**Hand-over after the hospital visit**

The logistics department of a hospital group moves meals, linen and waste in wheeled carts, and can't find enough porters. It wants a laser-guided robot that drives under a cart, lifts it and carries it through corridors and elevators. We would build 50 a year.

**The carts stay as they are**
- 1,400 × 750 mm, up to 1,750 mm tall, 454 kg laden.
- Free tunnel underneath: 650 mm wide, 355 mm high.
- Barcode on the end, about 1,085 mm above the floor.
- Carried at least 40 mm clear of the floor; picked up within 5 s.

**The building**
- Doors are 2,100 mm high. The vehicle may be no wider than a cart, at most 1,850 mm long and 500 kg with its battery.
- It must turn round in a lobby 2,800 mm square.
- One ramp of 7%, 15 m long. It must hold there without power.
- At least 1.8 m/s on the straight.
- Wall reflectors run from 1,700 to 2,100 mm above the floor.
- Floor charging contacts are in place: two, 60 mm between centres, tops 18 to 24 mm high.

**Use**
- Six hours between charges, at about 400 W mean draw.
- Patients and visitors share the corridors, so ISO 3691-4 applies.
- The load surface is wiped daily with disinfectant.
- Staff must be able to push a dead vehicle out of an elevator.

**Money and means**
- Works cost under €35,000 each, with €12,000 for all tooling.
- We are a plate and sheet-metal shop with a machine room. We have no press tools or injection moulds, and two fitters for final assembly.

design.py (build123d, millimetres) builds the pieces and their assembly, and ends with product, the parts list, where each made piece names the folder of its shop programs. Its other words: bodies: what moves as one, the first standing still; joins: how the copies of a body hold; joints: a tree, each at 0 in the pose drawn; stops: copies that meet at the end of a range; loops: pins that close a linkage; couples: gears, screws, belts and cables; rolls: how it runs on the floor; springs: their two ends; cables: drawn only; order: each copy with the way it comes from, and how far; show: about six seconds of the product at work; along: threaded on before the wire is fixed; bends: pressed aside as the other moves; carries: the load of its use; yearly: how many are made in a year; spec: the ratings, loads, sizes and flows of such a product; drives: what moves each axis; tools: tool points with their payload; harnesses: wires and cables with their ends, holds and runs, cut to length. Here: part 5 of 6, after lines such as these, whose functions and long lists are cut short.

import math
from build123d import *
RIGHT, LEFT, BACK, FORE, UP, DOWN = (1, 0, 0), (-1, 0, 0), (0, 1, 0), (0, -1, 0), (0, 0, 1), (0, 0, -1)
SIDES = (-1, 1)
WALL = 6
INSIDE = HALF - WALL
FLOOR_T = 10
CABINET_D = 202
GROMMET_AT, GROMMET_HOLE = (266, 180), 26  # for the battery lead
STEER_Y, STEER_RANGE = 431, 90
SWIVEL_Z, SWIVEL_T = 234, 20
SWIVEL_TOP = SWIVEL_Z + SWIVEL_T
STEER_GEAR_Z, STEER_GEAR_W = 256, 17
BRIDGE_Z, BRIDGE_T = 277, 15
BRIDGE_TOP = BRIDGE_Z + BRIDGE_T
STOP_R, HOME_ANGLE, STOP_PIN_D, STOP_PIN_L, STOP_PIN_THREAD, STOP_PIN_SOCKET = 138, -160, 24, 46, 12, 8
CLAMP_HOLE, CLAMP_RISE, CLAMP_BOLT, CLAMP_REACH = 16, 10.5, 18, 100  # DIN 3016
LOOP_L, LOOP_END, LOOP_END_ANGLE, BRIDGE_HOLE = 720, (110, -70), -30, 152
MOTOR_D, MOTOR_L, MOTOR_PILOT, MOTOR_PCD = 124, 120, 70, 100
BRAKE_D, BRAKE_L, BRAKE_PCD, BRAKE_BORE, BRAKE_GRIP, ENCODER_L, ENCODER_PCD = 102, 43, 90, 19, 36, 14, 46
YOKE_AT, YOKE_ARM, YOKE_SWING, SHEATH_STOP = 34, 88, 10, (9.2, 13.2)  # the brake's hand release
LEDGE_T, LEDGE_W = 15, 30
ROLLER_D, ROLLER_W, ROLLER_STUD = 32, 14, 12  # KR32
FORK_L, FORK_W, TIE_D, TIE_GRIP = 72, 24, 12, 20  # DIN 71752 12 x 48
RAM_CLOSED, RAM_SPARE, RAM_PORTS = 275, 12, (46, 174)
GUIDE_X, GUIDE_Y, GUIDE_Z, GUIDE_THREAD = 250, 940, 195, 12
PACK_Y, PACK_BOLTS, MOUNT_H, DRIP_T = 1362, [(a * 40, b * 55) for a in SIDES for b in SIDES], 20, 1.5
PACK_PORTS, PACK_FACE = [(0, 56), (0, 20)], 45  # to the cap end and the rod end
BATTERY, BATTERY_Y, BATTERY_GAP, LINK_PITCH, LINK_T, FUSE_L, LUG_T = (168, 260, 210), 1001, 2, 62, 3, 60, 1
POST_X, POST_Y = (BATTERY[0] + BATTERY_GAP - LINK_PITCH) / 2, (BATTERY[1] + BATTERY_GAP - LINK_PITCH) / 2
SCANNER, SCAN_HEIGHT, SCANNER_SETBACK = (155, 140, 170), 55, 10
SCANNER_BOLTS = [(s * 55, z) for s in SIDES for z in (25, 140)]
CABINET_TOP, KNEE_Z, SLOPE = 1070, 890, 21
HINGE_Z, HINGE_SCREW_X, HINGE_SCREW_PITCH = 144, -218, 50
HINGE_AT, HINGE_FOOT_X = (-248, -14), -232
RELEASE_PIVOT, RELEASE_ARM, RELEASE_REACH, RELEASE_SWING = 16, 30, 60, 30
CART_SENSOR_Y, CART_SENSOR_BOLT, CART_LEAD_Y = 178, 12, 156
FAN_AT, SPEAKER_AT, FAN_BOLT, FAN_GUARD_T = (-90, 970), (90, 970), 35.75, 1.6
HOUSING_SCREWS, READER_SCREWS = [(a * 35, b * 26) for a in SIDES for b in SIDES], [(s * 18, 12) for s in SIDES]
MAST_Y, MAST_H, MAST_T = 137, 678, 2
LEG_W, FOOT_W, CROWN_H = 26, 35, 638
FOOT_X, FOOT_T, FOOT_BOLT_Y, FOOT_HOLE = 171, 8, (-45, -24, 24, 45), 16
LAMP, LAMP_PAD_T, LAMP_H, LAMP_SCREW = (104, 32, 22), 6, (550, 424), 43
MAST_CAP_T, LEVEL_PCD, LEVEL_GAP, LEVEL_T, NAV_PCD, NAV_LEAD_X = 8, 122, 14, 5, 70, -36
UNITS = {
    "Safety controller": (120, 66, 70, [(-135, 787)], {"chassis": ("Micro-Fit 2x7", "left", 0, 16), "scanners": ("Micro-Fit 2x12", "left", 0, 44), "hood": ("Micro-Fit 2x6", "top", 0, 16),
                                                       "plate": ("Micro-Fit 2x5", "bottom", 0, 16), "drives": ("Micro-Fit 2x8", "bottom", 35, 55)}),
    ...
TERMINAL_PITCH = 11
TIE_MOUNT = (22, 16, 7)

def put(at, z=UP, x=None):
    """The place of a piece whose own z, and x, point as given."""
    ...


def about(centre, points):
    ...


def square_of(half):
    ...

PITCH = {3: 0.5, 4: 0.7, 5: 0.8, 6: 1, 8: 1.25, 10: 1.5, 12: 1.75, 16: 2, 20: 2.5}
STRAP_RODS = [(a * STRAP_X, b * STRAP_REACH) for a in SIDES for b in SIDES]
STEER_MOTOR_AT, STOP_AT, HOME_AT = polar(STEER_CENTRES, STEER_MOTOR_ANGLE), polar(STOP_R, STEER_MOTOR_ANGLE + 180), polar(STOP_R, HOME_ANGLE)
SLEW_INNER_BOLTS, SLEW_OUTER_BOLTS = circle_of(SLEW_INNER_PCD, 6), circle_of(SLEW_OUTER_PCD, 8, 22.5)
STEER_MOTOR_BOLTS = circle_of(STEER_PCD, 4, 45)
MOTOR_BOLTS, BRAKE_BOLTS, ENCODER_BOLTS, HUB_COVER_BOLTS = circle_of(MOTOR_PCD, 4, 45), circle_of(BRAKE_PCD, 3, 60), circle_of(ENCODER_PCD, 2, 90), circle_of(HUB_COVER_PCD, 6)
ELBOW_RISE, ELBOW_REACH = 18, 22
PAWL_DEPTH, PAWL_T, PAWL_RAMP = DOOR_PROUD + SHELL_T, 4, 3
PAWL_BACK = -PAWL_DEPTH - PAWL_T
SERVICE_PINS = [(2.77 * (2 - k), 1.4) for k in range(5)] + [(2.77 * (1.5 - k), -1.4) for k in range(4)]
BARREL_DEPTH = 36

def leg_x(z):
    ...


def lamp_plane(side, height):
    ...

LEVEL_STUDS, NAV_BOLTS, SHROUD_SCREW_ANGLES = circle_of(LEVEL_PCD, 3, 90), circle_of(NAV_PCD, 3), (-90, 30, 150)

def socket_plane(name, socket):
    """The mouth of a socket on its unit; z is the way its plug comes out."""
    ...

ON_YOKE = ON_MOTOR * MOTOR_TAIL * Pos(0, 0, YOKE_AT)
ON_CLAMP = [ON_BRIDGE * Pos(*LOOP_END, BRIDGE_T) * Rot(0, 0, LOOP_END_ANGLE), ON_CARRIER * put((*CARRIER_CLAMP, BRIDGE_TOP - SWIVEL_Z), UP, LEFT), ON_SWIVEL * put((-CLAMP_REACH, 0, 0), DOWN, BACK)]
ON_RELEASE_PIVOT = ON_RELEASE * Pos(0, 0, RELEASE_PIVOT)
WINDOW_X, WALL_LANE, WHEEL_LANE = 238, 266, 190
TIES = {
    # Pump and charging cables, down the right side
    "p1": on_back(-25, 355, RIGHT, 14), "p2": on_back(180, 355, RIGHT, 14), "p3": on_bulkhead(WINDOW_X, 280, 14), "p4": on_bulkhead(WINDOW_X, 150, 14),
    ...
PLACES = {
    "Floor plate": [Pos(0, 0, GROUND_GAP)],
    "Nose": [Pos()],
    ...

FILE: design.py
# Rails:
#   +48V        battery, 50 A post fuse, fuse block; 37 A running, 80 A peak. The SB50 plug behind the door isolates the battery, and fits a portable charger.
#   +48V_DRIVE  behind the main contactor, which the safety controller holds in and watches by its mirror contact: traction 40 A, steering 10 A, pump 20 A.
#               The resistor across the contactor keeps the drives' capacitors charged, and passes 0.5 A at most.
#   +24V        converter, 8 A, started by the key switch; the IO board fuses it into +24V_BUS (6.3 A) and +24V_FIELD (2.5 A)
#   +24V_SAFE   from a two-channel output of the safety controller, through the IO board to the lowering valve and the pump contactor's coil; 0.75 A
#   +24V_BRAKE  from a second such output to the traction drive, which opens the brake with it; 1.05 A
#   +5V         from each drive, for its encoder
# The units feed their scanners, sensors and terminal from outputs that are proof against shorts. No rail touches the frame.
# Loads and inputs                        driver or input        harness
#   traction motor, brake and encoder     traction drive         Drive unit
#   steering motor, encoder, home switch  steering drive         Drive unit
#   torque-off, speed and steering angle  safety controller      Drive safety
#   pump motor, charging shoes            contactors 2 and 3     Pump and charge; coils and mirror contacts: Contactor coils, from IO board J5
#   lowering valve, lift switches         IO board J3            Chassis signals, with the pendant socket
#   safety scanners, edges, tail stop     safety controller      Chassis signals, with the pendant's enabling switch
#   top stop buttons, reset buttons       safety controller      Stop buttons
#   lamps, fan, cart sensors              IO board J4            Mast and hood
#   navigation scanner, barcode reader    vehicle computer       Mast and hood
#   terminal, port, sounder, loudspeaker  vehicle computer       Panel
# From speed, direction and steering angle the safety controller picks one of each scanner's eight field sets, and limits the speed in curves to 0.08 g.
# A warning field slows the vehicle. A stop cuts +24V_SAFE at once: the pump stops, the valve springs back and the check valve holds the deck.
# The traction drive brakes on a monitored ramp; at its end, or if it fails, torque-off, the main contactor and +24V_BRAKE drop, and the brake closes.
TIE_COPY = {name: f"Tie mount-{k}" for k, name in enumerate(TIES, 1)}
SENSOR_COLOURS = ("brown", "blue", "black", "white", "grey", "pink", "violet", "orange", "green", "yellow", "red", "red-blue")
SENSOR_PINS = (1, 3, 4, 2)  # of brown (supply), blue (0 V), black and white in M8 and A-coded M12 plugs of three or four poles, IEC 61076-2-104 and -101
DATA_CABLE, SAFETY_CABLE, ENCODER_CABLE = "2x2x0.25 screened twisted pair cable", "4x2x0.25 screened twisted pair cable", "3x2x0.14 screened robot cable"


def xyz(vector):
    return [round(v, 3) for v in vector]


def end_on(copy, by, at, out, row=None, **more):
    """An end, given in its piece's own coordinates."""
    name, k = copy.rsplit("-", 1)
    mouth = Plane(PLACES[name][int(k) - 1] * put(at, tuple(out), row))
    return {"on": copy, "by": by, "at": xyz(mouth.origin), "out": xyz(mouth.z_dir), "row": xyz(mouth.x_dir), **more}


def lead(copy, at, out, row=None, **more):
    return end_on(copy, "lead", at, out, row, **more)


def plug(name, socket, k=1, **more):
    mouth, by = socket_plane(name, socket), UNITS[name][4][socket][0]
    return end_on(f"{name}-{k}", by, mouth.origin, mouth.z_dir, UP if by.startswith("Mini") else tuple(mouth.x_dir), **({"pitch": TERMINAL_PITCH} if by == "ferrule" else {}), **more)


def first_pole(name, socket):
    mouth = socket_plane(name, socket)
    return end_on(f"{name}-1", "ferrule", mouth.from_local_coords((-TERMINAL_PITCH / 2, 0)), mouth.z_dir)


def board_plug(ref, **more):
    return {"board": "IO board-1", "ref": ref, **more}


def lug(screw, out):
    return end_on(screw, "ring M6", (0, 0, -LUG_T), out, UP)


def pair(net, a, b, size, amps):
    return [[net, f"{a}.1", f"{b}.1", f"{size} red", amps], ["GND", f"{a}.2", f"{b}.2", f"{size} black", amps]]


def wires(a, b, size, *cores):
    return [[net, f"{a}.{p}", f"{b}.{q}", f"{size} {colour}", amps] for net, p, q, colour, amps in cores]


def cable(a, b, amps, *cores, kind=None, first=1, pins=None):
    """A jacketed cable; each core is its net and its pin at the first end, and may name its own current. The second end counts up, unless its pins are given."""
    return {"kind": kind or f"{len(cores)}x0.25 cable", "from": a, "to": b,
            "cores": [[net, str(pin), str(pins[k] if pins else k + first), SENSOR_COLOURS[k], *(own or [amps])] for k, (net, pin, *own) in enumerate(cores)]}


def contacts(net, first, count):
    return [(f"{net}_{k + 1}", first + k) for k in range(count)]


def tracks(drive, first):
    return [(f"{drive}_{name}", first + k) for k, name in enumerate(("SIN_P", "SIN_N", "COS_P", "COS_N"))]


def scanner_cable(end, first):
    """Supply, two safety outputs, three complementary pairs that select the field set, warning and standby."""
    name = end.upper()
    return cable("scanners", end, 0.02, ("+24V_BUS", first, 0.5), ("GND", first + 1, 0.5), *contacts(f"{name}_FIELD", first + 2, 2), *contacts(f"{name}_SELECT", first + 4, 6),
                 (f"{name}_WARNING", first + 10), (f"{name}_STANDBY", first + 11), kind="12x0.14 cable")


def harness(name, ends, runs, wire_list=(), cables=(), holds=None, covers=None):
    """Takes in the tie mounts that its runs name; covers go by the number of the run."""
    runs = [{"via": run, "cover": covers[k]} if covers and k in covers else run for k, run in enumerate(runs)]
    named = [stop for run in runs for stop in (run["via"] if isinstance(run, dict) else run) if isinstance(stop, str)]
    ties = {key: {"tie": TIE_COPY[key], "at": xyz(Vector(at) + Vector(normal) * (TIE_MOUNT[2] + d / 2 + 0.2)), "along": list(along)} for key, (_, at, normal, along, d) in TIES.items() if key in named}
    return {"name": name, "after": "Release screw-1", "ends": ends, "holds": {**ties, **(holds or {})}, "runs": runs, "wires": list(wire_list), "cables": list(cables)}


def on_the_floor(laid):
    """Tied along the floor before the lift goes in; the rest is tied and plugged with the other harnesses."""
    later = {"after": laid["after"]}
    holds = {key: hold if TIES[key][0] == "Floor plate-1" else {**hold, **later} for key, hold in laid["holds"].items()}
    return {**laid, "after": "Pack screw-1", "holds": holds, "ends": {key: {**end, **later} for key, end in laid["ends"].items()}}


def link(name, a, b, net, size, amps, *way):
    return harness(name, {"a": a, "b": b}, [["a", *way, "b"]], pair(net, "a", "b", size, amps))


def in_leg(side, height):
    return [round(side * (leg_x(height) - LEG_W / 2 - 1.5), 1), MAST_Y, CABINET_TOP + height]


def cord(*stops):
    """Gives each (body, point) the direction between its neighbours; a point on no body only steers them."""
    points = [Vector(*point) for _, point in stops]
    return [[body, xyz(points[k]), xyz((points[min(k + 1, len(stops) - 1)] - points[max(k - 1, 0)]).normalized())] for k, (body, _) in enumerate(stops) if body]


MAIN, HEAVY, MIDDLE, LIGHT = "16 mm2 silicone", "10 mm2 silicone", "4 mm2 silicone", "1.5 mm2 silicone"  # behind fuses of 50, 40, 20 and 10 A
LAMP_NETS = {"Amber lamp-1": "AMBER_LEFT", "Amber lamp-2": "AMBER_RIGHT", "Red lamp-1": "RED_LEFT", "Red lamp-2": "RED_RIGHT"}
BARREL_END = (0, 0, -BARREL_DEPTH)

CLAMPS = {name: {"by": f"Cable clamp-{k}", "at": xyz((place * Pos(0, 0, CLAMP_RISE)).position), "along": xyz(Plane(place).y_dir)}
          for k, (name, place) in enumerate(zip(("outer", "inner", "lower"), ON_CLAMP), 1)}
SPIRAL = [[x, STEER_Y + y, BRIDGE_TOP + CLAMP_RISE] for x, y in ((124, 17), (83, 95), (4, 136), (-84, 122), (-142, 56), (-135, -31), (-63, -80))]
DOWN_THE_BORE = [[x, STEER_Y + y, z] for x, y, z in ((42, -12, 296), (22, 14, 268), (-5, 12, 238), (-38, 0, 223))]
# The brake release cable crosses the steering joint inside the drive unit's braid.
BOWDEN = cord(("release lever", (ON_RELEASE_PIVOT * Pos(0, 0, RELEASE_ARM)).position),
              *[("chassis", (ON_RELEASE_PIVOT * Pos(RELEASE_REACH + x, 0, RELEASE_ARM)).position) for x in (-6, 10, 30)],
              *[("chassis", p) for p in ((85, 70, 355), (80, 150, 312), (70, 200, 307), (70, 251, 307), (82, 310, 304), CLAMPS["outer"]["at"], *SPIRAL[:3])], *[(None, p) for p in SPIRAL[3:-2]],
              *[("swivel", p) for p in (*SPIRAL[-2:], CLAMPS["inner"]["at"], *DOWN_THE_BORE, (-70, STEER_Y, 223), CLAMPS["lower"]["at"], (-140, 455, 215), (-148, 505, 170), (-160, 519, 120))],
              *[("swivel", (ON_YOKE * Pos(0, YOKE_ARM, z - YOKE_AT)).position) for z in (-15, 0, SHEATH_STOP[1])], ("brake yoke", (ON_YOKE * Pos(0, YOKE_ARM)).position))

HARNESSES = [
    harness("Battery lead", {"plus": end_on("Main fuse-1", "ferrule", (FUSE_L, 0, 10), RIGHT), "minus": lug("Battery screw-8", RIGHT), "plug": plug("Fuse block", "battery", fitted_in_place=True)},
            [["plus", 102, [50, 862, 265], "b1"], ["minus", 230, [-24, 845, 256], [25, 884, 260], [75, 868, 268], "b1"],
             ["b1", 270, [175, 853, 262], [235, 830, 228], [270, 785, 190], "b2", 151, "b3", 151, "b4", 151, "b5", 260,
              [GROMMET_AT[0], CABINET_D, GROMMET_AT[1]], [255, 160, 183], [215, 155, 195], [188, 174, 225], "b6", 130, "plug"]],
            [["+48V", "plus.1", "plug.1", f"{MAIN} red", 37], ["GND", "minus.1", "plug.2", f"{MAIN} black", 37]], covers={2: "braid"}),
    *[harness(f"Main contactor {side}", {"a": first_pole("Fuse block", socket), "b": first_pole("Contactor", side)}, [["a", 105, way, "b"]], [[net, "a.1", "b.1", f"{MAIN} red", 33]])
      for side, socket, net, way in (("line", "main", "+48V", [10, 171, 482]), ("load", "switched", "+48V_DRIVE", [10, 166, 358]))],
    harness("Precharge", {"a": plug("Fuse block", "precharge"), "b": plug("Precharge resistor", "in")}, [["a", 51, "b"]],
            wires("a", "b", LIGHT, ("+48V", 1, 1, "red", 0.5), ("+48V_DRIVE", 2, 2, "orange", 0.5))),
    link("Pump contactor line", plug("Fuse block", "pump"), plug("Contactor", "line", 2), "+48V_DRIVE", MIDDLE, 13, 230, [45, 171, 495], [-65, 171, 495]),
    link("Charge contactor line", plug("Fuse block", "charge"), plug("Contactor", "line", 3), "+48V", HEAVY, 30, 360, [60, 171, 513], [-130, 171, 513]),
    link("Converter supply", plug("Fuse block", "converter"), plug("Converter", "in"), "+48V", LIGHT, 4, 190, [120, 147, 485], [30, 147, 515]),
    link("Steering supply", plug("Fuse block", "steering"), plug("Steering drive", "in"), "+48V_DRIVE", LIGHT, 4, 140, [128, 135, 502]),
    link("Traction supply", plug("Fuse block", "traction"), plug("Traction drive", "in"), "+48V_DRIVE", HEAVY, 29, 105),
    link("Board supply", plug("Converter", "out"), board_plug("J1"), "+24V", "AWG16", 6, 125, [-20, 130, 682], [-55, 118, 660]),
    harness("Drive safety", {"safety": plug("Safety controller", "drives"), "steering": plug("Steering drive", "safety"), "traction": plug("Traction drive", "safety")},
            [["safety", 195, [-88, 124, 705], [-45, 108, 697], [-5, 104, 728], "n3", 115, [80, 104, 720], "steering"], ["n3", 190, [135, 104, 725], "traction"]],
            cables=[cable("safety", "traction", 0.02, *contacts("TRACTION_TORQUE_OFF", 1, 2), ("+24V_BRAKE", 3, 1.05), ("GND", 4, 1.05), *tracks("TRACTION", 5), kind=SAFETY_CABLE),
                    cable("safety", "steering", 0.02, *contacts("STEERING_TORQUE_OFF", 9, 2), ("HOME", 11), ("GND", 12), *tracks("STEERING", 13), kind=SAFETY_CABLE)]),
    harness("Pump and charge", {"k2": plug("Contactor", "load", 2), "k3": plug("Contactor", "load", 3), "pump": lead("Hydraulic power pack-1", (165, 0, 50), RIGHT, pitch=8),
                                "plus": lug("Charge screw-3", FORE), "minus": lug("Charge screw-1", (1, -1, 0))},
            [["k3", 170, [-140, 178, 358], "p1"], ["k2", 90, "p1", 207, "p2", 120, [226, 180, 338], "p3", 131, "p4", 185, [WINDOW_X, 196, 88], "p5", 183, "p6", 192, "p7", 86, "p8", 160, "p9", 182, "p10", 182, "p11", 147, "p12", 100, "plus"],
             ["p12", 112, [182, 1440, 62], "minus"], ["p11", 158, [190, 1315, 70], [190, 1358, 104], "pump"]],
            [*pair("PUMP_48V", "k2", "pump", MIDDLE, 13), ["CHARGE_48V", "k3.1", "plus.1", f"{HEAVY} red", 30], ["GND", "k3.2", "minus.1", f"{HEAVY} black", 30]], covers={1: "ties", 3: "sleeve"}),
    harness("Drive unit", {"traction": plug("Traction drive", "motor"), "traction_in": plug("Traction drive", "feedback", fitted_in_place=True),
                           "steering": plug("Steering drive", "motor"), "steering_in": plug("Steering drive", "feedback", fitted_in_place=True),
                           "motor": lead("Traction motor stator-1", (MOTOR_D / 2 + 10, 0, -90), RIGHT, pitch=8), "brake": lead("Brake body-1", (0, -BRAKE_D / 2, 22), FORE),
                           "encoder": lead("Encoder housing-1", (0, -19, 9), FORE), "gear_motor": lead("Steering gear motor-1", (-61, -6, -92), UP, pitch=5),
                           "angle": lead("Steering gear motor-1", (-61, -26, -92), UP), "home": lead("Proximity switch-1", (-6, 0, 45), LEFT)},
            [["traction", 145, "d1"], ["traction_in", 145, "d1"], ["steering", 140, "d1"], ["steering_in", 145, "d1"],
             ["d1", 225, [112, 118, 360], [88, 142, 322], [70, 190, 308], "d2", 120, "outer", LOOP_L, *SPIRAL, "inner", 250, *DOWN_THE_BORE, "lower"], ["lower", 105, "motor"],
             ["lower", 220, [-140, 422, 215], [-148, 385, 185], [-140, 360, 140], [-150, 357, 110], "d3", 60, "brake"], ["d3", 125, [-238, 358, 105], [-256, 380, 105], "encoder"],
             ["lower", 220, [-148, 415, 215], [-160, 370, 203], [-153, 320, 190], "gear_motor"], ["lower", 250, [-158, 415, 217], [-170, 365, 208], [-160, 305, 198], "angle"],
             ["lower", 140, [-150, 428, 224], [-172, 406, 226], [-156, 385, 229], "home"]],
            [*wires("traction", "motor", HEAVY, ("TRACTION_A", 1, 1, "red", 29), ("TRACTION_B", 2, 2, "blue", 29)),
             *wires("steering", "gear_motor", LIGHT, ("STEERING_A", 1, 1, "red", 4), ("STEERING_B", 2, 2, "blue", 4)),
             *wires("traction_in", "brake", "AWG22 silicone", ("BRAKE_A", 7, 1, "white", 1.05), ("BRAKE_B", 8, 2, "black", 1.05))],
            [*[cable(f"{drive}_in", end, 0.05, ("+5V", 1), ("GND", 2), *tracks(drive.upper(), 3), kind=ENCODER_CABLE) for drive, end in (("traction", "encoder"), ("steering", "angle"))],
             cable("steering_in", "home", 0.02, ("+24V_BUS", 7), ("GND", 8), ("HOME", 9), kind="3x0.25 robot cable")], CLAMPS, {4: "braid"}),
    harness("Chassis signals", {"safety": plug("Safety controller", "chassis", fitted_in_place=True), "scanners": plug("Safety controller", "scanners", fitted_in_place=True), "io": board_plug("J3", fitted_in_place=True),
                                **{name: end_on(f"Safety scanner-{k}", "M12 12", (-SCANNER[0] / 2, -35, 110), LEFT) for k, name in ((1, "front"), (2, "rear"))},
                                **{name: end_on(f"Safety edge-{k}", "screw", (-WALL - 1, 0, 0), LEFT, pitch=3.5) for k, name in ((1, "left_edge"), (2, "right_edge"))},
                                "stop": lead("Tail stop body-1", BARREL_END, DOWN), "pendant": lead("Pendant socket-1", (0, 0, -30), DOWN), "valve": lead("Hydraulic power pack-1", (-17, -20, 120), LEFT),
                                "low": lead("Proximity switch-2", (0, 6, 45), BACK), "high": lead("Proximity switch-3", (-6, 0, 45), LEFT)},
            [["safety", 115, [-238, 178, 768], "s1", 217, "s2", 106, "s3", 96, [-234, 177, 338], "s4", 141, "s5", 185, [-WINDOW_X, 196, 88], "s6", 183, "s7", 192, "s8", 86, "s9", 160, "s10", 182, "s11", 182, "s12", 202, "r1", 185, [-150, 1490, 52], [-100, 1470, 70], "r2", 195, [-110, 1480, 175], [-180, 1520, 160], "stop"],
             ["io", 200, [-190, 118, 568], [-232, 130, 548], [-244, 175, 530], "s2"], ["s4", 220, [-200, 135, 190], "front"], ["s5", 150, [-254, 196, 85], [-262, 228, 58], "left_edge"],
             ["s4", 265, [-236, 140, 240], [-215, 50, 255], "f1", 202, "f2", 157, "f3", 230, [268, 80, 255], "f4", 175, [262, 194, 88], [260, 226, 58], "right_edge"], ["f2", 240, [105, 48, 270], [135, 68, 248], "pendant"],
             ["s12", 140, [-178, 1292, 64], [-150, 1305, 84], "v1", 108, [-132, 1314, 168], "v2", 71, "valve"], ["s12", 110, [-188, 1300, 48], "w2", 100, [-262, 1340, 65], "w1", 65, "low"], ["w1", 178, [-260, 1332, 175], [-264, 1324, 235], "high"],
             ["r2", 235, [-92, 1467, 215], [-55, 1467, 240], "r3", 180, [140, 1470, 215], [150, 1478, 175], "rear"], ["scanners", 125, [-238, 155, 768], "s1"]],
            cables=[scanner_cable("front", 1), scanner_cable("rear", 13), cable("safety", "pendant", 0.02, *contacts("PENDANT_ENABLE", 9, 4), first=5),
                    cable("safety", "stop", 0.02, *contacts("TAIL_STOP", 1, 4)), cable("safety", "left_edge", 0.01, *contacts("LEFT_EDGE", 5, 2)), cable("safety", "right_edge", 0.01, *contacts("RIGHT_EDGE", 7, 2)),
                    cable("io", "low", 0.02, ("+24V_FIELD", 1), ("GND", 7), ("LIFT_LOW", 5)), cable("io", "high", 0.02, ("+24V_FIELD", 2), ("GND", 8), ("LIFT_HIGH", 11)),
                    cable("io", "pendant", 0.1, ("+24V_FIELD", 3), ("GND", 9), ("CANH", 6), ("CANL", 12), kind=DATA_CABLE), cable("io", "valve", 0.75, ("+24V_SAFE", 4), ("VALVE", 10))],
            covers={0: "ties"}),
    harness("Stop buttons", {"safety": plug("Safety controller", "hood"), **{f"stop{k}": lead(f"Emergency stop body-{k}", (0, 10, 6 - BARREL_DEPTH), BACK) for k in (1, 2)},
                             **{f"reset{k}": lead(f"Reset button-{k}", BARREL_END, DOWN) for k in (1, 2)}},
            [["safety", 125, [-150, 168, 868], "t1", 165, [-178, 189, 1030], "t2", 141, "t3", 141, "t4", 130, [236, 180, 1043], "stop2"], ["t4", 150, [198, 176, 1034], [222, 142, 1007], "reset2"],
             ["t1", 160, [-232, 182, 1022], "stop1"], ["t1", 145, [-212, 148, 995], "reset1"]],
            cables=[cable("safety", "stop1", 0.02, *contacts("LEFT_STOP", 1, 4)), cable("safety", "stop2", 0.02, *contacts("RIGHT_STOP", 5, 4)),
                    cable("safety", "reset1", 0.02, *contacts("LEFT_RESET", 9, 2)), cable("safety", "reset2", 0.02, *contacts("RIGHT_RESET", 11, 2))]),
    harness("Mast and hood", {"io": board_plug("J4", fitted_in_place=True), "computer": plug("Vehicle computer", "mast", fitted_in_place=True),
                              "laser": end_on("Navigation scanner-1", "M12 4", (NAV_LEAD_X, 0, 0), DOWN, fitted_in_place=True), "reader": end_on("Barcode reader-1", "M8 4", (0, 0, 0), DOWN), "fan": lead("Fan-1", (40, 26, 12), RIGHT),
                              **{net.lower(): end_on(copy, "solder", (0, 0, 0), DOWN, BACK, pitch=3) for copy, net in LAMP_NETS.items()}, **{f"cart{k}": end_on(f"Cart sensor-{k}", "M8 3", (CART_LEAD_Y - CART_SENSOR_Y, 0, 0), DOWN) for k in (1, 2)}},
            [["io", 210, [-188, 128, 646], [-240, 132, 660], [-270, 175, 700], "m1", 150, [-262, 189, 835], "m2", 167, "m3", 130, [-8, 188, 880], "m4", 140, [-20, 188, 1015], "m6", 555, [-135, 165, 1024], [-FOOT_X, MAST_Y, 1060], in_leg(-1, 90), "left1", 130, "left2", 158, in_leg(-1, 660), "laser"],
             ["computer", 125, "m4", 140, [20, 190, 1015], "m7", 550, [140, 165, 1028], [FOOT_X, MAST_Y, 1060], in_leg(1, 90), "right1", 180, in_leg(1, LAMP_H[0] - 20), "amber_right"],
             ["left1", 46, "red_left"], ["left2", 46, "amber_left"], ["right1", 46, "red_right"], ["m4", 122, [0, 160, 1008], "reader"], ["m4", 85, "fan"],
             ["m1", 115, [-250, 176, 780], [-240, 158, 802], "cart1"], ["m3", 252, "m5", 95, "cart2"]],
            [wire for k, net in enumerate((*LAMP_NETS.values(), "FAN")) for wire in wires("io", net.lower(), "AWG24", ("+24V_FIELD", k + 1, 1, "red", 0.1), (net, k + 9, 2, "grey", 0.1))],
            [cable("io", "cart1", 0.03, ("+24V_FIELD", 6), ("GND", 14), ("CART_LEFT", 8), pins=SENSOR_PINS), cable("io", "cart2", 0.03, ("+24V_FIELD", 7), ("GND", 15), ("CART_RIGHT", 16), pins=SENSOR_PINS),
             cable("computer", "laser", 0.4, ("+24V_BUS", 1), ("GND", 2), *contacts("LASER_DATA", 3, 2), kind=DATA_CABLE, pins=SENSOR_PINS),
             cable("computer", "reader", 0.15, ("+24V_BUS", 5), ("GND", 6), *contacts("READER_DATA", 7, 2), kind=DATA_CABLE, pins=SENSOR_PINS)],
            {name: {"at": in_leg(side, height - 35), "along": xyz(lamp_plane(side, 0).x_dir)} for name, side, height in (("left1", -1, LAMP_H[1]), ("left2", -1, LAMP_H[0]), ("right1", 1, LAMP_H[1]))},
            {0: "braid", 1: "braid"}),
    harness("Panel", {"computer": plug("Vehicle computer", "panel", fitted_in_place=True), "terminal": end_on("Operator terminal-1", "Micro-Fit 2x2", (0, 0, -26), DOWN),
                      "port": end_on("Service port-1", "solder", (0, 0, -12), DOWN, pins={str(k): xyz((PLACES["Service port"][0] * Pos(*SERVICE_PINS[k - 1], -12)).position) for k in (2, 3, 5)}),  # TIA-574
                      "sounder": lead("Sounder-1", BARREL_END, DOWN), "speaker": end_on("Loudspeaker-1", "solder", (0, -22, 28), FORE, pitch=4)},
            [["computer", 210, [55, 140, 915], "terminal"], ["computer", 125, "speaker"], ["computer", 230, [55, 130, 880], [-15, 75, 932], "q1", 125, [-105, 88, 995], "port"], ["q1", 85, [-100, 78, 930], "sounder"]],
            [*wires("computer", "port", "AWG24", ("SERVICE_TX", 5, 2, "yellow", 0.01), ("SERVICE_RX", 6, 3, "green", 0.01), ("GND", 7, 5, "black", 0.01)),
             *wires("computer", "sounder", "AWG24", ("SOUNDER", 8, 1, "red", 0.03), ("GND", 9, 2, "black", 0.03)), *wires("computer", "speaker", "AWG24", ("VOICE_A", 10, 1, "white", 0.8), ("VOICE_B", 11, 2, "grey", 0.8))],
            [cable("computer", "terminal", 0.25, ("+24V_BUS", 1), ("GND", 2), ("CANH", 3), ("CANL", 4), kind=DATA_CABLE)], covers={2: "braid"}),
    harness("Key switch", {"converter": plug("Converter", "remote"), "key": lead("Key switch-1", BARREL_END, DOWN)},
            [["converter", 165, [-12, 132, 715], "k1", 230, [-98, 122, 925], "key"]], cables=[cable("converter", "key", 0.01, *contacts("KEY", 1, 2))]),
    harness("Plate bus", {"io": board_plug("J2"), "safety": plug("Safety controller", "plate"), "computer": plug("Vehicle computer", "plate"), "modem": plug("Radio modem", "plate"),
                          "steering": plug("Steering drive", "bus", keyed="label"), "traction": plug("Traction drive", "bus"), "coil": plug("Contactor", "coil")},
            [{"via": ["io", 135, [-108, 138, 660], [-132, 160, 715], "safety"], "cover": "twisted"}, {"via": ["safety", 205, [-110, 176, 718], [-45, 172, 675], "n2", 160, "coil"], "cover": "ties"},
             *[{"via": via, "cover": "twisted"} for via in (["io", 125, [-96, 136, 660], [-80, 160, 698], "n1", 115, [26, 172, 712], "computer"], ["n1", 165, [70, 172, 692], "steering"],
                                                            ["steering", 115, [128, 169, 688], "traction"], ["computer", 175, [105, 169, 716], "modem"])]],
            [*[wire for b, k, amps in (("safety", 1, 2.7), ("computer", 2, 1.8), ("steering", 3, 0.4)) for wire in wires("io", b, "AWG20", ("+24V_BUS", k, 1, "red", amps), ("GND", k + 7, 2, "black", amps))],
             *[wire for a, b, high, low in (("io", "computer", 4, 11), ("io", "steering", 5, 12), ("io", "safety", 6, 13), ("steering", "traction", 7, 8))
               for wire in wires(a, b, "AWG24", ("CANH", high, 3, "yellow", 0.05), ("CANL", low, 4, "green", 0.05))],
             *[wire for a, b, amps in (("steering", "traction", 0.2), ("computer", "modem", 0.2)) for wire in wires(a, b, "AWG20", ("+24V_BUS", 5, 1, "red", amps), ("GND", 6, 2, "black", amps))],
             *wires("computer", "modem", "AWG24", ("RADIO_TX", 7, 3, "white", 0.01), ("RADIO_RX", 8, 4, "grey", 0.01)), *wires("io", "safety", "AWG22", ("STOP_OK", 7, 5, "white", 0.01), ("+24V_SAFE", 14, 6, "violet", 0.75)),
             *wires("safety", "coil", "AWG22", ("MAIN_COIL_A", 7, 1, "orange", 0.2), ("MAIN_COIL_B", 8, 2, "blue", 0.2), ("MAIN_OPEN_A", 9, 3, "grey", 0.01), ("MAIN_OPEN_B", 10, 4, "white", 0.01))]),
    harness("Contactor coils", {"io": board_plug("J5"), "pump": plug("Contactor", "coil", 2, keyed="label"), "charge": plug("Contactor", "coil", 3, keyed="label")},
            [["io", 140, [-104, 134, 555], "pump"], ["io", 155, [-114, 134, 555], "charge"]],
            [wire for k, net, rail in ((1, "PUMP", "+24V_SAFE"), (2, "CHARGE", "+24V_FIELD"))
             for wire in wires("io", net.lower(), "AWG22", (rail, k, 1, "red", 0.2), (net, k + 4, 2, "blue", 0.2), ("+24V_FIELD", k + 2, 3, "grey", 0.01), (f"{net}_OPEN", k + 6, 4, "white", 0.01))]),
    *[harness(f"Antenna lead {k}", {"modem": plug("Radio modem", side), "antenna": end_on(f"Antenna socket-{k}", "SMA", (0, 0, -14), DOWN)}, [["modem", *way, "antenna"]],
              cables=[{"kind": "coax", "d": 2.5, "from": "modem", "to": "antenna"}]) for k, side, way in ((1, "left", (400, [130, 135, 940], [20, 118, 995], [-85, 132, 1012])), (2, "right", (240, [150, 148, 950])))],
    *[harness(name, {end: end_on(f"Hose elbow-{n}", "fitting", (ELBOW_REACH, 0, ELBOW_RISE), RIGHT) for end, n in (("cylinder", k), ("pack", k + 2))}, [["pack", *way, "cylinder"]],
              cables=[{"kind": "thermoplastic hydraulic hose 9.5x4.8, 200 bar", "d": 9.5, "from": "pack", "to": "cylinder"}], covers={0: "spiral"})
      for name, k, way in (("Lift hose", 1, (515, [130, 1299, 110], [WHEEL_LANE - 2, 1235, 98], [WHEEL_LANE - 2, 1020, 92])),
                           ("Lowering hose", 2, (645, [130, 1299, 78], [WHEEL_LANE - 2, 1235, 74], [WHEEL_LANE - 2, 1020, 72], [WHEEL_LANE - 2, 900, 76])))],
]
HARNESSES = [on_the_floor(laid) if laid["name"] in ("Pump and charge", "Chassis signals") else laid for laid in HARNESSES]


# ---------------------------------------------------------------- product

S235, S355, DC01, C45, CRMO = "mild steel S235", "structural steel S355", "steel DC01", "steel C45", "alloy steel 42CrMo4"
ALU, SHEET_ALU = "aluminium 6061-T6", "aluminium 5052-H32"
TREAD = "rubber"  # antistatic polyurethane, 92 Shore A
WHITE, GREY, BLACK, ZINC = "#e9edf2 paint", "#6d7378 paint", "#141416 paint", "zinc steel"
BUSH_STRIP = "mild steel strip with sintered bronze and PTFE lining"
BONDED_MOUNT = "steel"
SLEWING_RING = "sealed four-point slewing bearing 90 x 244 x 23, external gear module 2, 120 teeth, static 60 kN"
STEERING_MOTOR = "planetary gear motor 48 V 150 W, 90:1, 33 rpm, 30 N m, with sine-cosine safety encoder"
TRACTION_MOTOR = "brushed DC traction motor 48 V 1200 W, 2900 rpm, 3.9 N m, pinion shaft 18 teeth"
BRAKE = "spring-applied brake 10 N m, 24 V 25 W, bore 19, 102 x 43, with hand release"
ENCODER = "sine-cosine safety encoder 512 periods, bore 8, 5 V"
THIN_BEARING = "thin section bearing 150 x 176 x 13, four-point, 23 kN"
NEEDLE_BEARING = "needle roller bearing NA4902, 15 x 28 x 13"
SPHERICAL_BEARING = "spherical plain bearing GE 20 C, 20 x 35 x 16, PTFE lined, 31 kN"
CAM_FOLLOWER = "needle cam follower KR32"
CYLINDER = "double-acting hydraulic cylinder 40/25 x 100, eye ends for 20 mm pins, rod eye bored 23 H7, 180 bar"
POWER_PACK = "hydraulic power pack 48 V 500 W, 1.5 l/min, 1 l tank, reliefs 60 bar up and 20 bar down, 24 V 4/2 lowering valve, pilot-operated check valve with flow regulator"
HINGE = "concealed enclosure hinge, 90 degrees"
RELEASE_UNIT = "hand lever for a Bowden cable, 15 mm pull, spring return"
LATCH_UNIT = "flush quarter-turn latch 40 x 86"
STOP_BUTTON = "emergency stop button 22 mm, 32 mm head, twist release, 2 NC"


def tapped_in(d, points, z, plane=Plane.XY, pitch=None):
    ends = [[[round(v, 3) for v in plane.from_local_coords((x, y, end))] for end in z] for x, y in points]
    return [{"male": False, "d": d, "pitch": pitch or PITCH[d], "from": a, "to": b} for a, b in ends]


def threaded(d, pitch, z):
    return [{"male": True, "d": d, "pitch": pitch, "from": [0, 0, z[0]], "to": [0, 0, z[1]]}]


def made(folder, material, finish, **more):
    return {"folder": folder, "material": material, "finish": finish, **more}


def bought(name, material, finish, grams, threads=None, **more):
    return {"bought": name, "material": material, "finish": finish, "grams": grams, **({"threads": threads} if threads else {}), **more}


BUTTON_THREAD = threaded(22, 1.5, (0, -14))
PIECES = {
    "Floor plate": made("floor_plate", S235, WHITE, threads=tapped_in(8, about((0, BATTERY_Y), STRAP_RODS), (FLOOR_T, 0))),
    "Nose": made("nose", S235, WHITE),
    "Tail": made("tail", S235, WHITE),
    "Side wall": made("side_wall", S235, WHITE),
    "Front bulkhead": made("front_bulkhead", S235, WHITE),
    "Mid bulkhead": made("mid_bulkhead", S235, WHITE),
    "Seat bar": made("seat_bar", S235, WHITE),
    "Nose rim": made("nose_rim", S235, WHITE),
    "Wheel plate": made("wheel_plate", S235, WHITE),
    "Block ledge": made("block_ledge", S235, WHITE),
    "Guide ledge": made("guide_ledge", S235, WHITE, threads=tapped_in(GUIDE_THREAD, [(GUIDE_X - INSIDE, 0)], (0, -LEDGE_T))),
    "Ledge rib": made("ledge_rib", S235, WHITE),
    "Anchor lug": made("anchor_lug", S235, WHITE),
    "Grommet": bought("rubber grommet, bore 20, for a 26 mm hole in 8 mm plate", "rubber EPDM", "black rubber", 4),
    "Safety edge": bought("self-adhesive contact safety edge 16 x 10 x 1513, 8k2", "rubber EPDM", "black rubber", 180),
    "Scanner bracket": made("scanner_bracket", S235, BLACK),
    "Safety scanner": bought("safety laser scanner 190 degrees, 8 field sets with warning fields, 24 V 12 W", "aluminium", "#26282a plastic", 3300, tapped_in(6, SCANNER_BOLTS, (0, 12), Plane.XZ)),
    "Scanner screw": {"bought": "ISO7380 M6x12 with nylon patch"},
    "Scanner foot screw": {"bought": "ISO4762 M8x12 with nylon patch"},
    "Pendant socket": bought("circular panel socket M32, 8 poles, with leads", "aluminium", "dark grey paint", 45, threaded(32, 1.5, (0, -18))),
    "Pendant nut": bought("panel ring nut M32 x 1.5", "brass", "nickel", 14, tapped_in(32, [(0, 0)], (0, 5), pitch=1.5)),
    "Rear hub": made("rear_hub", "cast iron", "grey paint"),
    "Rear tyre": made("rear_tyre", TREAD, "#3a3632 rubber"),
    "Rear bearing inner ring": bought("ball bearing 6206-2RS, 30 x 62 x 16", "bearing steel", "ground steel", 70),
    "Rear bearing outer ring": bought("ball bearing 6206-2RS, 30 x 62 x 16", "bearing steel", "ground steel", 130),
    "Axle spacer": made("axle_spacer", S355, ZINC),
    "Rear circlip": bought("bore circlip DIN 472 62 x 2", "spring steel", "blackened steel", 11, flexible=True),
    "Rear axle": made("rear_axle", C45, ZINC),
    "Axle washer": {"bought": "ISO7089 M20"},
    "Axle nut": {"bought": "ISO7040 M20"},
    "Bridge": made("bridge", S355, ZINC, threads=tapped_in(STOP_PIN_THREAD, [STOP_AT], (0, BRIDGE_T), pitch=1)),
    "Bridge washer": {"bought": "ISO7089 M10"},
    "Bridge screw": {"bought": "ISO4762 M10x40 with nylon patch"},
    "Slewing ring gear": bought(SLEWING_RING, "alloy steel 42CrMo4", "ground steel", 3600, tapped_in(8, SLEW_OUTER_BOLTS, (BRIDGE_Z - SWIVEL_TOP, STEER_GEAR_Z - SWIVEL_TOP))),
    "Slewing inner ring": bought(SLEWING_RING, "alloy steel 42CrMo4", "ground steel", 2000),
    "Slewing outer screw": {"bought": "ISO4762 M8x25 with nylon patch"},
    "Slewing inner screw": {"bought": "ISO4762 M8x30 with nylon patch"},
    "Swivel plate": made("swivel_plate", S355, ZINC, threads=tapped_in(12, [HOME_AT], (0, SWIVEL_T), pitch=1)),
    "Steering gear motor": bought(STEERING_MOTOR, "steel", "black paint", 4300, tapped_in(5, STEER_MOTOR_BOLTS, (0, -10))),
    "Steering motor shaft": bought(STEERING_MOTOR, "steel", "ground steel", 250),
    "Steering motor screw": {"bought": "ISO4762 M5x20 with nylon patch"},
    "Steering pinion": made("steering_pinion", CRMO, "blackened steel"),
    "Gear key": bought("parallel key DIN6885 A 5 x 5 x 25, steel C45", C45, "bright steel", 4.7),
    "Gear circlip": bought("shaft circlip DIN 471 15 x 1", "spring steel", "blackened steel", 0.7, flexible=True),
    "Stop pin": made("stop_pin", CRMO, ZINC, threads=threaded(STOP_PIN_THREAD, 1, (2, BRIDGE_T))),
    "Stop buffer": bought("rubber buffer sleeve 19 x 30 x 20", "rubber NBR", "black rubber", 10),
    "Proximity switch": bought("inductive proximity switch M12 x 1, flush, range 4 mm, PNP, 24 V, side lead", "brass", "nickel", 30, threaded(12, 1, (0, 42))),
    "Switch nut": bought("sensor jam nut M12 x 1", "brass", "nickel", 4, tapped_in(12, [(0, 0)], (0, 4), pitch=1)),
    "Cable clamp": bought("rubber-lined cable clamp DIN 3016, 16 mm, band 12", "steel", ZINC, 8),
    "Clamp screw": {"bought": "ISO7380 M5x12 with nylon patch"},
    "Cable carrier": made("cable_carrier", S235, ZINC),
    "Glide sheet": made("glide_sheet", "acetal (POM)", "white plastic"),
    "Glide screw": {"bought": "ISO7380 M5x12 with nylon patch"},
    "Gear case": made("gear_case", S355, "grey paint"),
    "Case screw": {"bought": "ISO4762 M10x25 with nylon patch"},
    "Wheel spindle": made("wheel_spindle", C45, "blackened steel"),
    "Spindle screw": {"bought": "ISO4762 M10x40 with nylon patch"},
    "Dowel": {"bought": "ISO2338 6x16"},
    "Motor plate": made("motor_plate", ALU, "anodised aluminium"),
    "Motor plate screw": {"bought": "ISO4762 M6x25 with nylon patch"},
    "Traction motor stator": bought(TRACTION_MOTOR, "steel", "black paint", 5600, tapped_in(6, MOTOR_BOLTS, (0, -13)) + tapped_in(5, BRAKE_BOLTS, (-MOTOR_L, 12 - MOTOR_L))),
    "Traction motor rotor": bought(TRACTION_MOTOR, "alloy steel 42CrMo4", "ground steel", 3000),
    "Motor screw": {"bought": "ISO4762 M6x16 with nylon patch"},
    "Brake key": bought("parallel key DIN6885 A 6 x 6 x 14, steel C45", C45, "bright steel", 3.6),
    "Brake body": bought(BRAKE, S235, ZINC, 1300, tapped_in(3, ENCODER_BOLTS, (BRAKE_L, BRAKE_L - 8))),
    "Brake disc": bought(BRAKE, "steel", "blackened steel", 160),
    "Brake yoke": bought(BRAKE, "steel", ZINC, 70),
    "Brake screw": {"bought": "ISO4762 M5x45 with nylon patch"},
    "Encoder housing": bought(ENCODER, "PBT-GF30", "black plastic", 16),
    "Encoder disc": bought(ENCODER, "aluminium", "aluminium", 3),
    "Encoder screw": {"bought": "ISO4762 M3x8 with nylon patch"},
    "Countershaft": made("countershaft", CRMO, "bright steel"),
    "First gear": made("first_gear", CRMO, "bright steel"),
    "Counter spacer": made("counter_spacer", C45, "bright steel"),
    "Gear shim": bought("shim ring 15 x 21 x 1, steel, DIN 988", "steel", "bright steel", 1.3),
    "Fixed bearing inner ring": bought("ball bearing 6202, 15 x 35 x 11", "bearing steel", "ground steel", 16),
    "Fixed bearing outer ring": bought("ball bearing 6202, 15 x 35 x 11", "bearing steel", "ground steel", 29),
    "Loose bearing inner ring": bought(NEEDLE_BEARING, "bearing steel", "ground steel", 14),
    "Loose bearing outer ring": bought(NEEDLE_BEARING, "bearing steel", "ground steel", 22),
    "Needle washer": bought("large or penny washer ISO7093 M5, 15 x 1, zinc steel", "steel", ZINC, 1.2),
    "Needle screw": {"bought": "ISO7380 M5x10 with nylon patch"},
    "Drive hub": made("drive_hub", CRMO, "blackened steel"),
    "Drive rim": made("drive_rim", S355, "blackened steel"),
    "Rim screw": {"bought": "ISO7380 M5x16 with nylon patch"},
    "Drive tyre": made("drive_tyre", TREAD, "#3a3632 rubber"),
    "Wheel bearing inner ring": bought(THIN_BEARING, "bearing steel", "ground steel", 250),
    "Wheel bearing outer ring": bought(THIN_BEARING, "bearing steel", "ground steel", 210),
    "Hub snap ring": bought("bore circlip, light series, 176 x 2.5", "spring steel", "blackened steel", 46, flexible=True),
    "Wheel seal": bought("rotary shaft seal 160 x 180 x 10, type A, nbr", "rubber NBR", "black rubber", 90),
    "Bearing keeper": made("bearing_keeper", "wear steel 450 HB", "blackened steel"),
    "Keeper screw": {"bought": "ISO4762 M6x16 with nylon patch"},
    "Hub cover": made("hub_cover", S235, ZINC),
    "Hub cover screw": {"bought": "ISO7380 M5x12 with nylon patch"},
    "Cross tube": made("cross_tube", S355, GREY),
    "Journal": made("journal", S355, GREY),
    "Bell crank": made("bell_crank", S355, GREY),
    "Ram lever": made("ram_lever", S355, GREY),
    "Bearing block": made("bearing_block", S235, ZINC),
    "Shaft bearing inner ring": bought(SPHERICAL_BEARING, "bearing steel", "ground steel", 33),
    "Shaft bearing outer ring": bought(SPHERICAL_BEARING, "bearing steel", "ground steel", 33),
    "Block shim": made("block_shim", "stainless steel 304", "stainless steel"),
    "Block washer": {"bought": "ISO7089 M10"},
    "Block screw": {"bought": "ISO4762 M10x65 with nylon patch"},
    "Roller stud": bought(CAM_FOLLOWER, "bearing steel", "ground steel", 50, threaded(ROLLER_STUD, 1.5, (-11, -25))),
    "Lift roller": bought(CAM_FOLLOWER, "bearing steel", "ground steel", 55),
    "Roller washer": {"bought": "ISO7089 M12"},
    "Roller nut": {"bought": "ISO4035 M12x1.5"},
    "Crank bush": bought("wrapped composite bush 12 x 14 x 12", BUSH_STRIP, "tin-plated steel", 4),
    "Tie fork": bought("fork head DIN 71752 G 12 x 48", "steel", ZINC, 165, tapped_in(TIE_D, [(0, 0)], (FORK_L, FORK_L - FORK_W), Plane.YZ)),
    "Tie rod": made("tie_rod", S355, ZINC),
    "Tie nut": {"bought": "ISO4035 M12"},
    "Tie pin": made("tie_pin", CRMO, ZINC),
    "Tie circlip": bought("shaft circlip DIN 471 12 x 1", "spring steel", "blackened steel", 0.5, flexible=True),
    "Cylinder barrel": bought(CYLINDER, "steel", "black paint", 2034, tapped_in(13.2, [(x, 0) for x in RAM_PORTS], (35, 23), pitch=1.337)),
    "Cylinder rod": bought(CYLINDER, "steel, hard chromed", "chrome", 1279),
    "Eye bush": bought("wrapped composite bush 20 x 23 x 25", BUSH_STRIP, "tin-plated steel", 19),
    "Ram pin": made("ram_pin", CRMO, ZINC),
    "Ram circlip": bought("shaft circlip DIN 471 20 x 1.2", "spring steel", "blackened steel", 1.3, flexible=True),
    "Hose elbow": bought("adjustable hydraulic elbow G1/4", "steel", ZINC, 60, threaded(13.2, 1.337, (0, -10))),
    "Drip tray": made("drip_tray", DC01, ZINC),
    "Pack mount": bought("bonded anti-vibration mount 20 x 20 M6, stud and tapped hole", BONDED_MOUNT, "black", 20, threaded(6, 1, (0, -10)) + tapped_in(6, [(0, 0)], (MOUNT_H, MOUNT_H - 8))),
    "Hydraulic power pack": bought(POWER_PACK, "aluminium", "dark grey paint", 7500, tapped_in(13.2, PACK_PORTS, (PACK_FACE, PACK_FACE - 12), Plane.XZ, 1.337)),
    "Pack screw": {"bought": "ISO4762 M6x10 with nylon patch"},
    "Guide post": made("guide_post", C45, "chrome"),
    "Post screw": {"bought": "ISO4762 M12x120 with nylon patch"},
    "Down stop": made("down_stop", "rubber NBR", "black rubber"),
    "Switch bracket": made("switch_bracket", S235, ZINC),
    "Switch bracket screw": {"bought": "ISO7380 M6x16 with nylon patch"},
    "Deck rail": made("deck_rail", S235, GREY),
    "Cross member": made("cross_member", S235, GREY),
    "Cross bar": made("cross_bar", S235, GREY),
    "Roller shoe": made("roller_shoe", S355, GREY),
    "Switch flag": made("switch_flag", S235, GREY),
    "Outrigger": made("outrigger", S235, GREY),
    "Guide sleeve": made("guide_sleeve", S355, GREY),
    "Guide bush": bought("wrapped composite bush 25 x 28 x 25", BUSH_STRIP, "tin-plated steel", 24),
    "Deck skin": made("deck_skin", "stainless steel 304", "brushed stainless steel"),
    "Rivet nut": bought("blind rivet nut M5, reduced head, sheet 0.5-3, steel", "steel", ZINC, 1.6, tapped_in(5, [(0, 0)], (-4.3, -9.8)), set=True),
    "Deck screw": {"bought": "ISO7380 M5x12 stainless A2 with nylon patch", "finish": "blackened steel"},
    "Skirt plug": bought("hole plug 25 mm, flat head 30, panel 0.8 to 3.2", "PA66", "black plastic", 2),
    "Deck strip": made("deck_strip", "rubber NBR", "#34322e rubber"),
    "Battery tray": made("battery_tray", DC01, BLACK),
    "Strap rod": {"bought": "ROD M8x240"},
    "Tray nut": {"bought": "ISO4032 M8"},
    "Battery": bought("sealed lead-acid battery 12 V 70 Ah", "lead, ABS", "#55585c plastic", 22700, tapped_in(6, [(POST_X, s * POST_Y) for s in SIDES], (BATTERY[2] + 3, BATTERY[2] - 9))),
    "Battery strap": made("battery_strap", S235, BLACK),
    "Strap nut": {"bought": "ISO7040 M8"},
    "Battery link": made("battery_link", "copper", "tin-plated copper"),
    "Main fuse": bought("battery post fuse holder with fuse 58 V 50 A", "copper, PBT", "red plastic", 55),
    "Battery screw": {"bought": "ISO4762 M6x10 with nylon patch"},
    "Link cover": bought("insulating cover for a battery link, 62 mm", "rubber EPDM", "black rubber", 18),
    "Post cover": bought("insulating boot for an M6 battery terminal", "rubber EPDM", "black rubber", 4),
    "Charge block": made("charge_block", "PA12", "black plastic"),
    "Charge shoe": made("charge_shoe", "copper", "copper"),
    "Charge screw": {"bought": "ISO4762 M6x45 with nylon patch"},
    "Charge sleeve": made("charge_sleeve", "brass C360", "brass"),
    "Charge spring": made("charge_spring", "spring steel", "spring steel"),
    "Charge block spacer": bought("steel spacer 6.6 x 10 x 6", "steel", ZINC, 2),
    "Charge block washer": {"bought": "ISO7089 M6"},
    "Charge block screw": {"bought": "ISO4762 M6x16 with nylon patch"},
    "Cabinet shell": made("cabinet_shell", DC01, WHITE),
    "Hood": made("hood", DC01, WHITE),
    "Cabinet top": made("cabinet_top", S235, WHITE),
    "Cabinet back": made("cabinet_back", DC01, WHITE),
    "Back frame": made("back_frame", S235, WHITE),
    "Back screw": {"bought": "ISO7380 M5x8 with nylon patch"},
    "Cabinet base": made("cabinet_base", S235, WHITE),
    "Cabinet screw": {"bought": "ISO4762 M8x16 with nylon patch"},
    "Sensor guard": made("sensor_guard", DC01, WHITE),
    "Cart sensor": bought("photoelectric sensor, diffuse, PNP, 24 V", "ABS", "dark grey plastic", 40, tapped_in(3, [(0, s * CART_SENSOR_BOLT) for s in SIDES], (0, 8))),
    "Cart sensor screw": {"bought": "ISO4762 M3x8 with nylon patch"},
    "Door": made("door", DC01, WHITE),
    "Door gasket": made("door_gasket", "foam", "grey foam"),
    "Hinge foot": bought(HINGE, "zinc", ZINC, 40, tapped_in(4, [(HINGE_FOOT_X - HINGE_AT[0], s * 7) for s in SIDES], (HINGE_AT[1], 9 + HINGE_AT[1]), Plane.XZ)),
    "Hinge leaf": bought(HINGE, "zinc", ZINC, 90, tapped_in(4, [(HINGE_SCREW_X - HINGE_AT[0], s * HINGE_SCREW_PITCH / 2) for s in SIDES], (4.5, -3.5), Plane.XZ)),
    "Hinge foot screw": {"bought": "ISO7380 M4x8 with nylon patch"},
    "Door screw": {"bought": "ISO7380 M4x8 with nylon patch", "finish": "blackened steel"},
    "Latch housing": bought(LATCH_UNIT, "zinc", "black paint", 90, threaded(22, 1.5, (0, -14))),
    "Latch knob": bought(LATCH_UNIT, "zinc", "black paint", 25, tapped_in(4, [(0, 0)], (PAWL_BACK, 7 - PAWL_DEPTH))),
    "Latch pawl": bought("cam for quarter-turn latch, 22 mm", "steel", ZINC, 8),
    "Pawl washer": {"bought": "ISO7089 M4"},
    "Pawl screw": {"bought": "ISO7380 M4x8 with nylon patch"},
    "Release base": bought(RELEASE_UNIT, "zinc", BLACK, 90),
    "Brake release lever": bought(RELEASE_UNIT, "steel", "red paint", 90),
    "Release screw": {"bought": "ISO7380 M4x8 with nylon patch"},
    "Panel plate": made("panel_plate", SHEET_ALU, BLACK),
    "Bezel": made("bezel", SHEET_ALU, "#dcdce0 paint"),
    "Panel screw": {"bought": "ISO7380 M4x8 with nylon patch", "finish": WHITE},
    "Operator terminal": bought("display and keypad module 5.7 inch, 24 keys, CAN, 24 V 6 W", "PC", "#17141c plastic", 520),
    "Terminal screw": {"bought": "ISO4762 M3x6 with nylon patch"},
    "Service port": bought("D-sub 9 panel socket", "steel", "dark grey paint", 9),
    "Jack post": bought("D-sub jack post, 4-40 UNC inside, stud M3 x 6", "brass", "nickel", 1, threaded(3, 0.5, (0, -6))),
    "Key switch": bought("key switch 22 mm, on-off, 1 NO", "zinc", "chrome", 55, BUTTON_THREAD),
    "Sounder": bought("panel sounder 22 mm, 24 V", "PA6", "#3a3a3e plastic", 25, BUTTON_THREAD),
    "Reset button": bought("push button 22 mm, flush, 1 NO", "stainless steel", "grey paint", 40, BUTTON_THREAD),
    "Emergency stop body": bought(STOP_BUTTON, "zinc", "chrome", 70, BUTTON_THREAD),
    "Tail stop body": bought(STOP_BUTTON, "zinc", "red paint", 130, BUTTON_THREAD),
    "Emergency stop head": bought(STOP_BUTTON, "PA6", "#a81c18 plastic", 14),
    "Ring nut": bought("panel ring nut M22 x 1.5", "brass", "nickel", 9, tapped_in(22, [(0, 0)], (0, 5), pitch=1.5)),
    "Antenna socket": bought("coaxial bulkhead adapter M10", "brass", "nickel", 14, threaded(10, 0.75, (0, -13)) + threaded(6, 0.7, (4, 9))),
    "Antenna nut": bought("panel ring nut M10 x 0.75", "brass", "nickel", 5, tapped_in(10, [(0, 0)], (0, 5), pitch=0.75)),
    "Antenna": bought("rod antenna 2.4 GHz", "ABS", "black plastic", 18, tapped_in(6, [(0, 0)], (4, 9), pitch=0.7)),
    "Reader housing": made("reader_housing", "ASA", "#eeeee6 plastic"),
    "Housing screw": {"bought": "TAPPING 3.5x13"},
    "Barcode reader": bought("fixed barcode reader, RS-232, 24 V 3 W", "zinc", "blue paint", 160, tapped_in(4, READER_SCREWS, (0, 8))),
    "Reader screw": {"bought": "ISO7380 M4x10 with nylon patch"},
    "Fan": bought("fan 80 x 25, 24 V 2 W, threaded inserts", "PBT-GF30", "black plastic", 85, tapped_in(4, square_of(FAN_BOLT), (0, 25))),
    "Fan guard": bought("wire finger guard 80 x 80", "steel", "nickel", 14),
    "Guard screw": {"bought": "ISO7380 M4x8 with nylon patch"},
    "Loudspeaker": bought("loudspeaker 80 mm, 8 ohm 5 W", "steel", "black paint", 220, tapped_in(4, square_of(FAN_BOLT), (0, 6))),
    "Grille screw": {"bought": "ISO7380 M4x8 with nylon patch"},
    "Mast leg": made("mast_leg", DC01, WHITE),
    "Mast arch": made("mast_arch", DC01, WHITE),
    "Mast foot": made("mast_foot", S235, WHITE),
    "Mast cap": made("mast_cap", S235, WHITE, threads=tapped_in(5, LEVEL_STUDS, (MAST_CAP_T, 0))),
    "Cable bush": bought("nylon snap bush for a 16 mm hole", "PA6", "black plastic", 1),
    "Mast screw": {"bought": "ISO4762 M8x12 with nylon patch"},
    "Lamp pad": made("lamp_pad", "acetal (POM)", "black plastic"),
    "Amber lamp": bought("LED marker lamp, amber, 24 V 2 W", "PC", "#f59a0c plastic", 45),
    "Red lamp": bought("LED marker lamp, red, 24 V 2 W", "PC", "#dc1c1c plastic", 45),
    "Lamp screw": {"bought": "TAPPING 3.5x19"},
    "Levelling stud": {"bought": "ROD M5x35"},
    "Levelling nut": {"bought": "ISO4032 M5"},

    "Levelling plate": made("levelling_plate", SHEET_ALU, "anodised aluminium"),
    "Navigation scanner": bought("navigation laser scanner 360 degrees, 24 V 10 W", "aluminium", "#131318 plastic", 1500, tapped_in(5, NAV_BOLTS, (0, 10))),
    "Navigation screw": {"bought": "ISO7380 M5x12 with nylon patch"},
    "Shroud": made("shroud", "aluminium 6063-T6", WHITE),
    "Shroud lid": made("shroud_lid", SHEET_ALU, WHITE),
    "Shroud screw": {"bought": "ISO7380 M4x10 with nylon patch"},
    "Plate standoff": {"bought": "STANDOFF M6x14"},
    "Control plate": made("control_plate", S235, ZINC),
    "Plate screw": {"bought": "ISO7380 M6x12 with nylon patch"},
    "Board standoff": {"bought": "STANDOFF M3x12"},
    "IO board": made("io_board", "FR4", "green plastic"),
    "Board screw": {"bought": "ISO4762 M3x6 with nylon patch"},
    "Safety controller": bought("programmable safety controller, two channels, two encoder inputs, CAN, 24 V 4 W", "PA6", "yellow plastic", 450),
    "Vehicle computer": bought("fanless vehicle computer with CAN, serial ports and voice amplifier, 24 V 20 W", "aluminium", "anodised aluminium", 1400),
    "Radio modem": bought("radio modem 2.4 GHz, two antennas, 24 V 3 W", "aluminium", "blue paint", 180),
    "Converter": bought("DC-DC converter 48 V to 24 V 200 W, remote on-off", "aluminium", "anodised aluminium", 550),
    "Steering drive": bought("DC servo drive 48 V 5 A, 12 A peak, CAN, safe torque off", "aluminium", "black paint", 600),
    "Traction drive": bought("DC servo drive 48 V 35 A, 80 A peak, CAN, safe torque off, 24 V brake output", "aluminium", "black paint", 1100),
    "Contactor": bought("DC contactor 48 V 80 A, two poles and a mirror contact, coil 24 V 5 W", "PA6-GF30", "dark grey plastic", 330),
    "Fuse block": bought("fuse block 58 V with SB50 inlet and negative bus: charge 40 A, pump 20 A, converter 7.5 A, steering 10 A, traction 40 A", "PA6-GF30", "grey plastic", 520),
    "Precharge resistor": bought("aluminium-housed power resistor 100 ohm 25 W, screw terminals", "aluminium", "anodised aluminium", 60),
    "Unit screw": {"bought": "ISO7380 M4x8 with nylon patch"},
    "Tie mount": bought("self-adhesive cable tie mount 22 x 16", "PA6", "white plastic", 1),
}


def every(*names):
    """All copies of the pieces named; a copy's own name stands for itself."""
    return [copy for name in names for copy in ([f"{name}-{k + 1}" for k in range(len(PLACES[name]))] if name in PLACES else [name])]


def some(name, *numbers):
    return [f"{name}-{k}" for k in numbers]


def joined(how, firsts, seconds):
    return [[a, b, how] for a in every(*firsts) for b in every(*seconds)]


def paired(how, firsts, seconds):
    return [[a, b, how] for a, b in zip(every(*firsts), every(*seconds))]


def fit(names, way=None, travel=0):
    return {"put": every(*([names] if isinstance(names, str) else names)), **({"from": list(way), "travel": travel} if way else {})}


def lead_in(names, *moves):
    return {**fit(names), "path": [list(move) for move in moves]}


def ties_on(host, normal=None):
    return [TIE_COPY[name] for name, tie in TIES.items() if tie[0] == host and normal in (None, tie[2])]


def stick(*hosts):
    return [fit(ties_on(host, normal), normal, 12) for host in hosts for normal in sorted({tie[2] for tie in TIES.values() if tie[0] == host})]


def group(name, *steps):
    return {"group": name, "steps": list(steps)}


def rings(name, k=1):
    return [f"{name} inner ring-{k}", f"{name} outer ring-{k}"]


def times(way, length):
    return [length * v for v in way]


OUTWARD, INWARD = {1: LEFT, 2: RIGHT, 3: LEFT, 4: RIGHT}, {1: RIGHT, 2: LEFT, 3: RIGHT, 4: LEFT}


def rear_wheel_steps(k):
    return [group(f"rear wheel {k}", fit(f"Rear hub-{k}"), {**fit(f"Rear tyre-{k}"), "in_place": "poured"}, fit(rings("Rear bearing", 2 * k - 1), OUTWARD[k], 70),
                  fit(f"Axle spacer-{2 * k - 1}", OUTWARD[k], 60), fit(rings("Rear bearing", 2 * k), OUTWARD[k], 40), fit(f"Rear circlip-{k}", OUTWARD[k], 20),
                  fit(f"Axle spacer-{2 * k}", INWARD[k], 20)),
            fit(f"@rear wheel {k}", UP, 340), fit(f"Rear axle-{k}", OUTWARD[k], 130), fit(f"Axle washer-{k}", INWARD[k], 40), fit(f"Axle nut-{k}", INWARD[k], 40)]


def cross_shaft_steps(name, n):
    ends = (2 * n - 1, 2 * n)
    return group(name, fit(f"Cross tube-{n}"), *[fit(f"Bell crank-{k}", OUTWARD[k], 90) for k in ends],
                 *[fit(copy, RIGHT, 70) for copy in every("Ram lever") if n == 1], *[fit(f"Journal-{k}", OUTWARD[k], 30) for k in ends],
                 *[step for k in ends for step in (
                     fit(f"Crank bush-{k}", INWARD[k], 20), fit(f"Roller washer-{k}", OUTWARD[k], 20),
                     fit([f"Roller stud-{k}", f"Lift roller-{k}"], OUTWARD[k], 40), fit(f"Roller nut-{k}", INWARD[k], 25),
                     group(f"block {k}", fit(f"Bearing block-{k}"), fit(rings("Shaft bearing", k), INWARD[k], 30)), fit(f"@block {k}", OUTWARD[k], 40))])


ORDER = [
    group("chassis", fit("Floor plate"), fit("Side wall-1", LEFT, 30), fit("Side wall-2", RIGHT, 30), fit("Nose", FORE, 220), fit("Tail", BACK, 220), fit("Front bulkhead", UP, 320),
          fit("Mid bulkhead", UP, 320), fit("Seat bar", UP, 100), fit("Wheel plate", UP, 320), fit("Anchor lug-2", UP, 320), fit("Anchor lug-1", UP, 320),
          fit("Ledge rib", UP, 320), fit(["Block ledge", "Guide ledge"], UP, 180), fit("Nose rim", UP, 30)),
    fit("@chassis"), fit("Grommet", BACK, 20), *stick("Front bulkhead-1"),
    *[lead_in([TIE_COPY[name] for name, tie in TIES.items() if tie[0] == "Floor plate-1" and s * tie[1][0] > 0], (0, 0, 20), (-s * 25, 0, 0), (0, 0, 300)) for s in SIDES],
    *[lead_in(ties_on("Nose-1", normal), times(normal, 70), (0, 0, 200)) for normal in (BACK, LEFT)],
    lead_in(ties_on("Side wall-2"), times(LEFT, 20), (0, 0, 150)), *rear_wheel_steps(1), *rear_wheel_steps(2),
    fit("Safety edge-1", LEFT, 20), fit("Safety edge-2", RIGHT, 20),
    fit("Pendant socket", FORE, 40), fit("Pendant nut", BACK, 35),
    fit(["Tail stop body", "Emergency stop head-3"], BACK, 45), fit("Ring nut-3", FORE, 40),
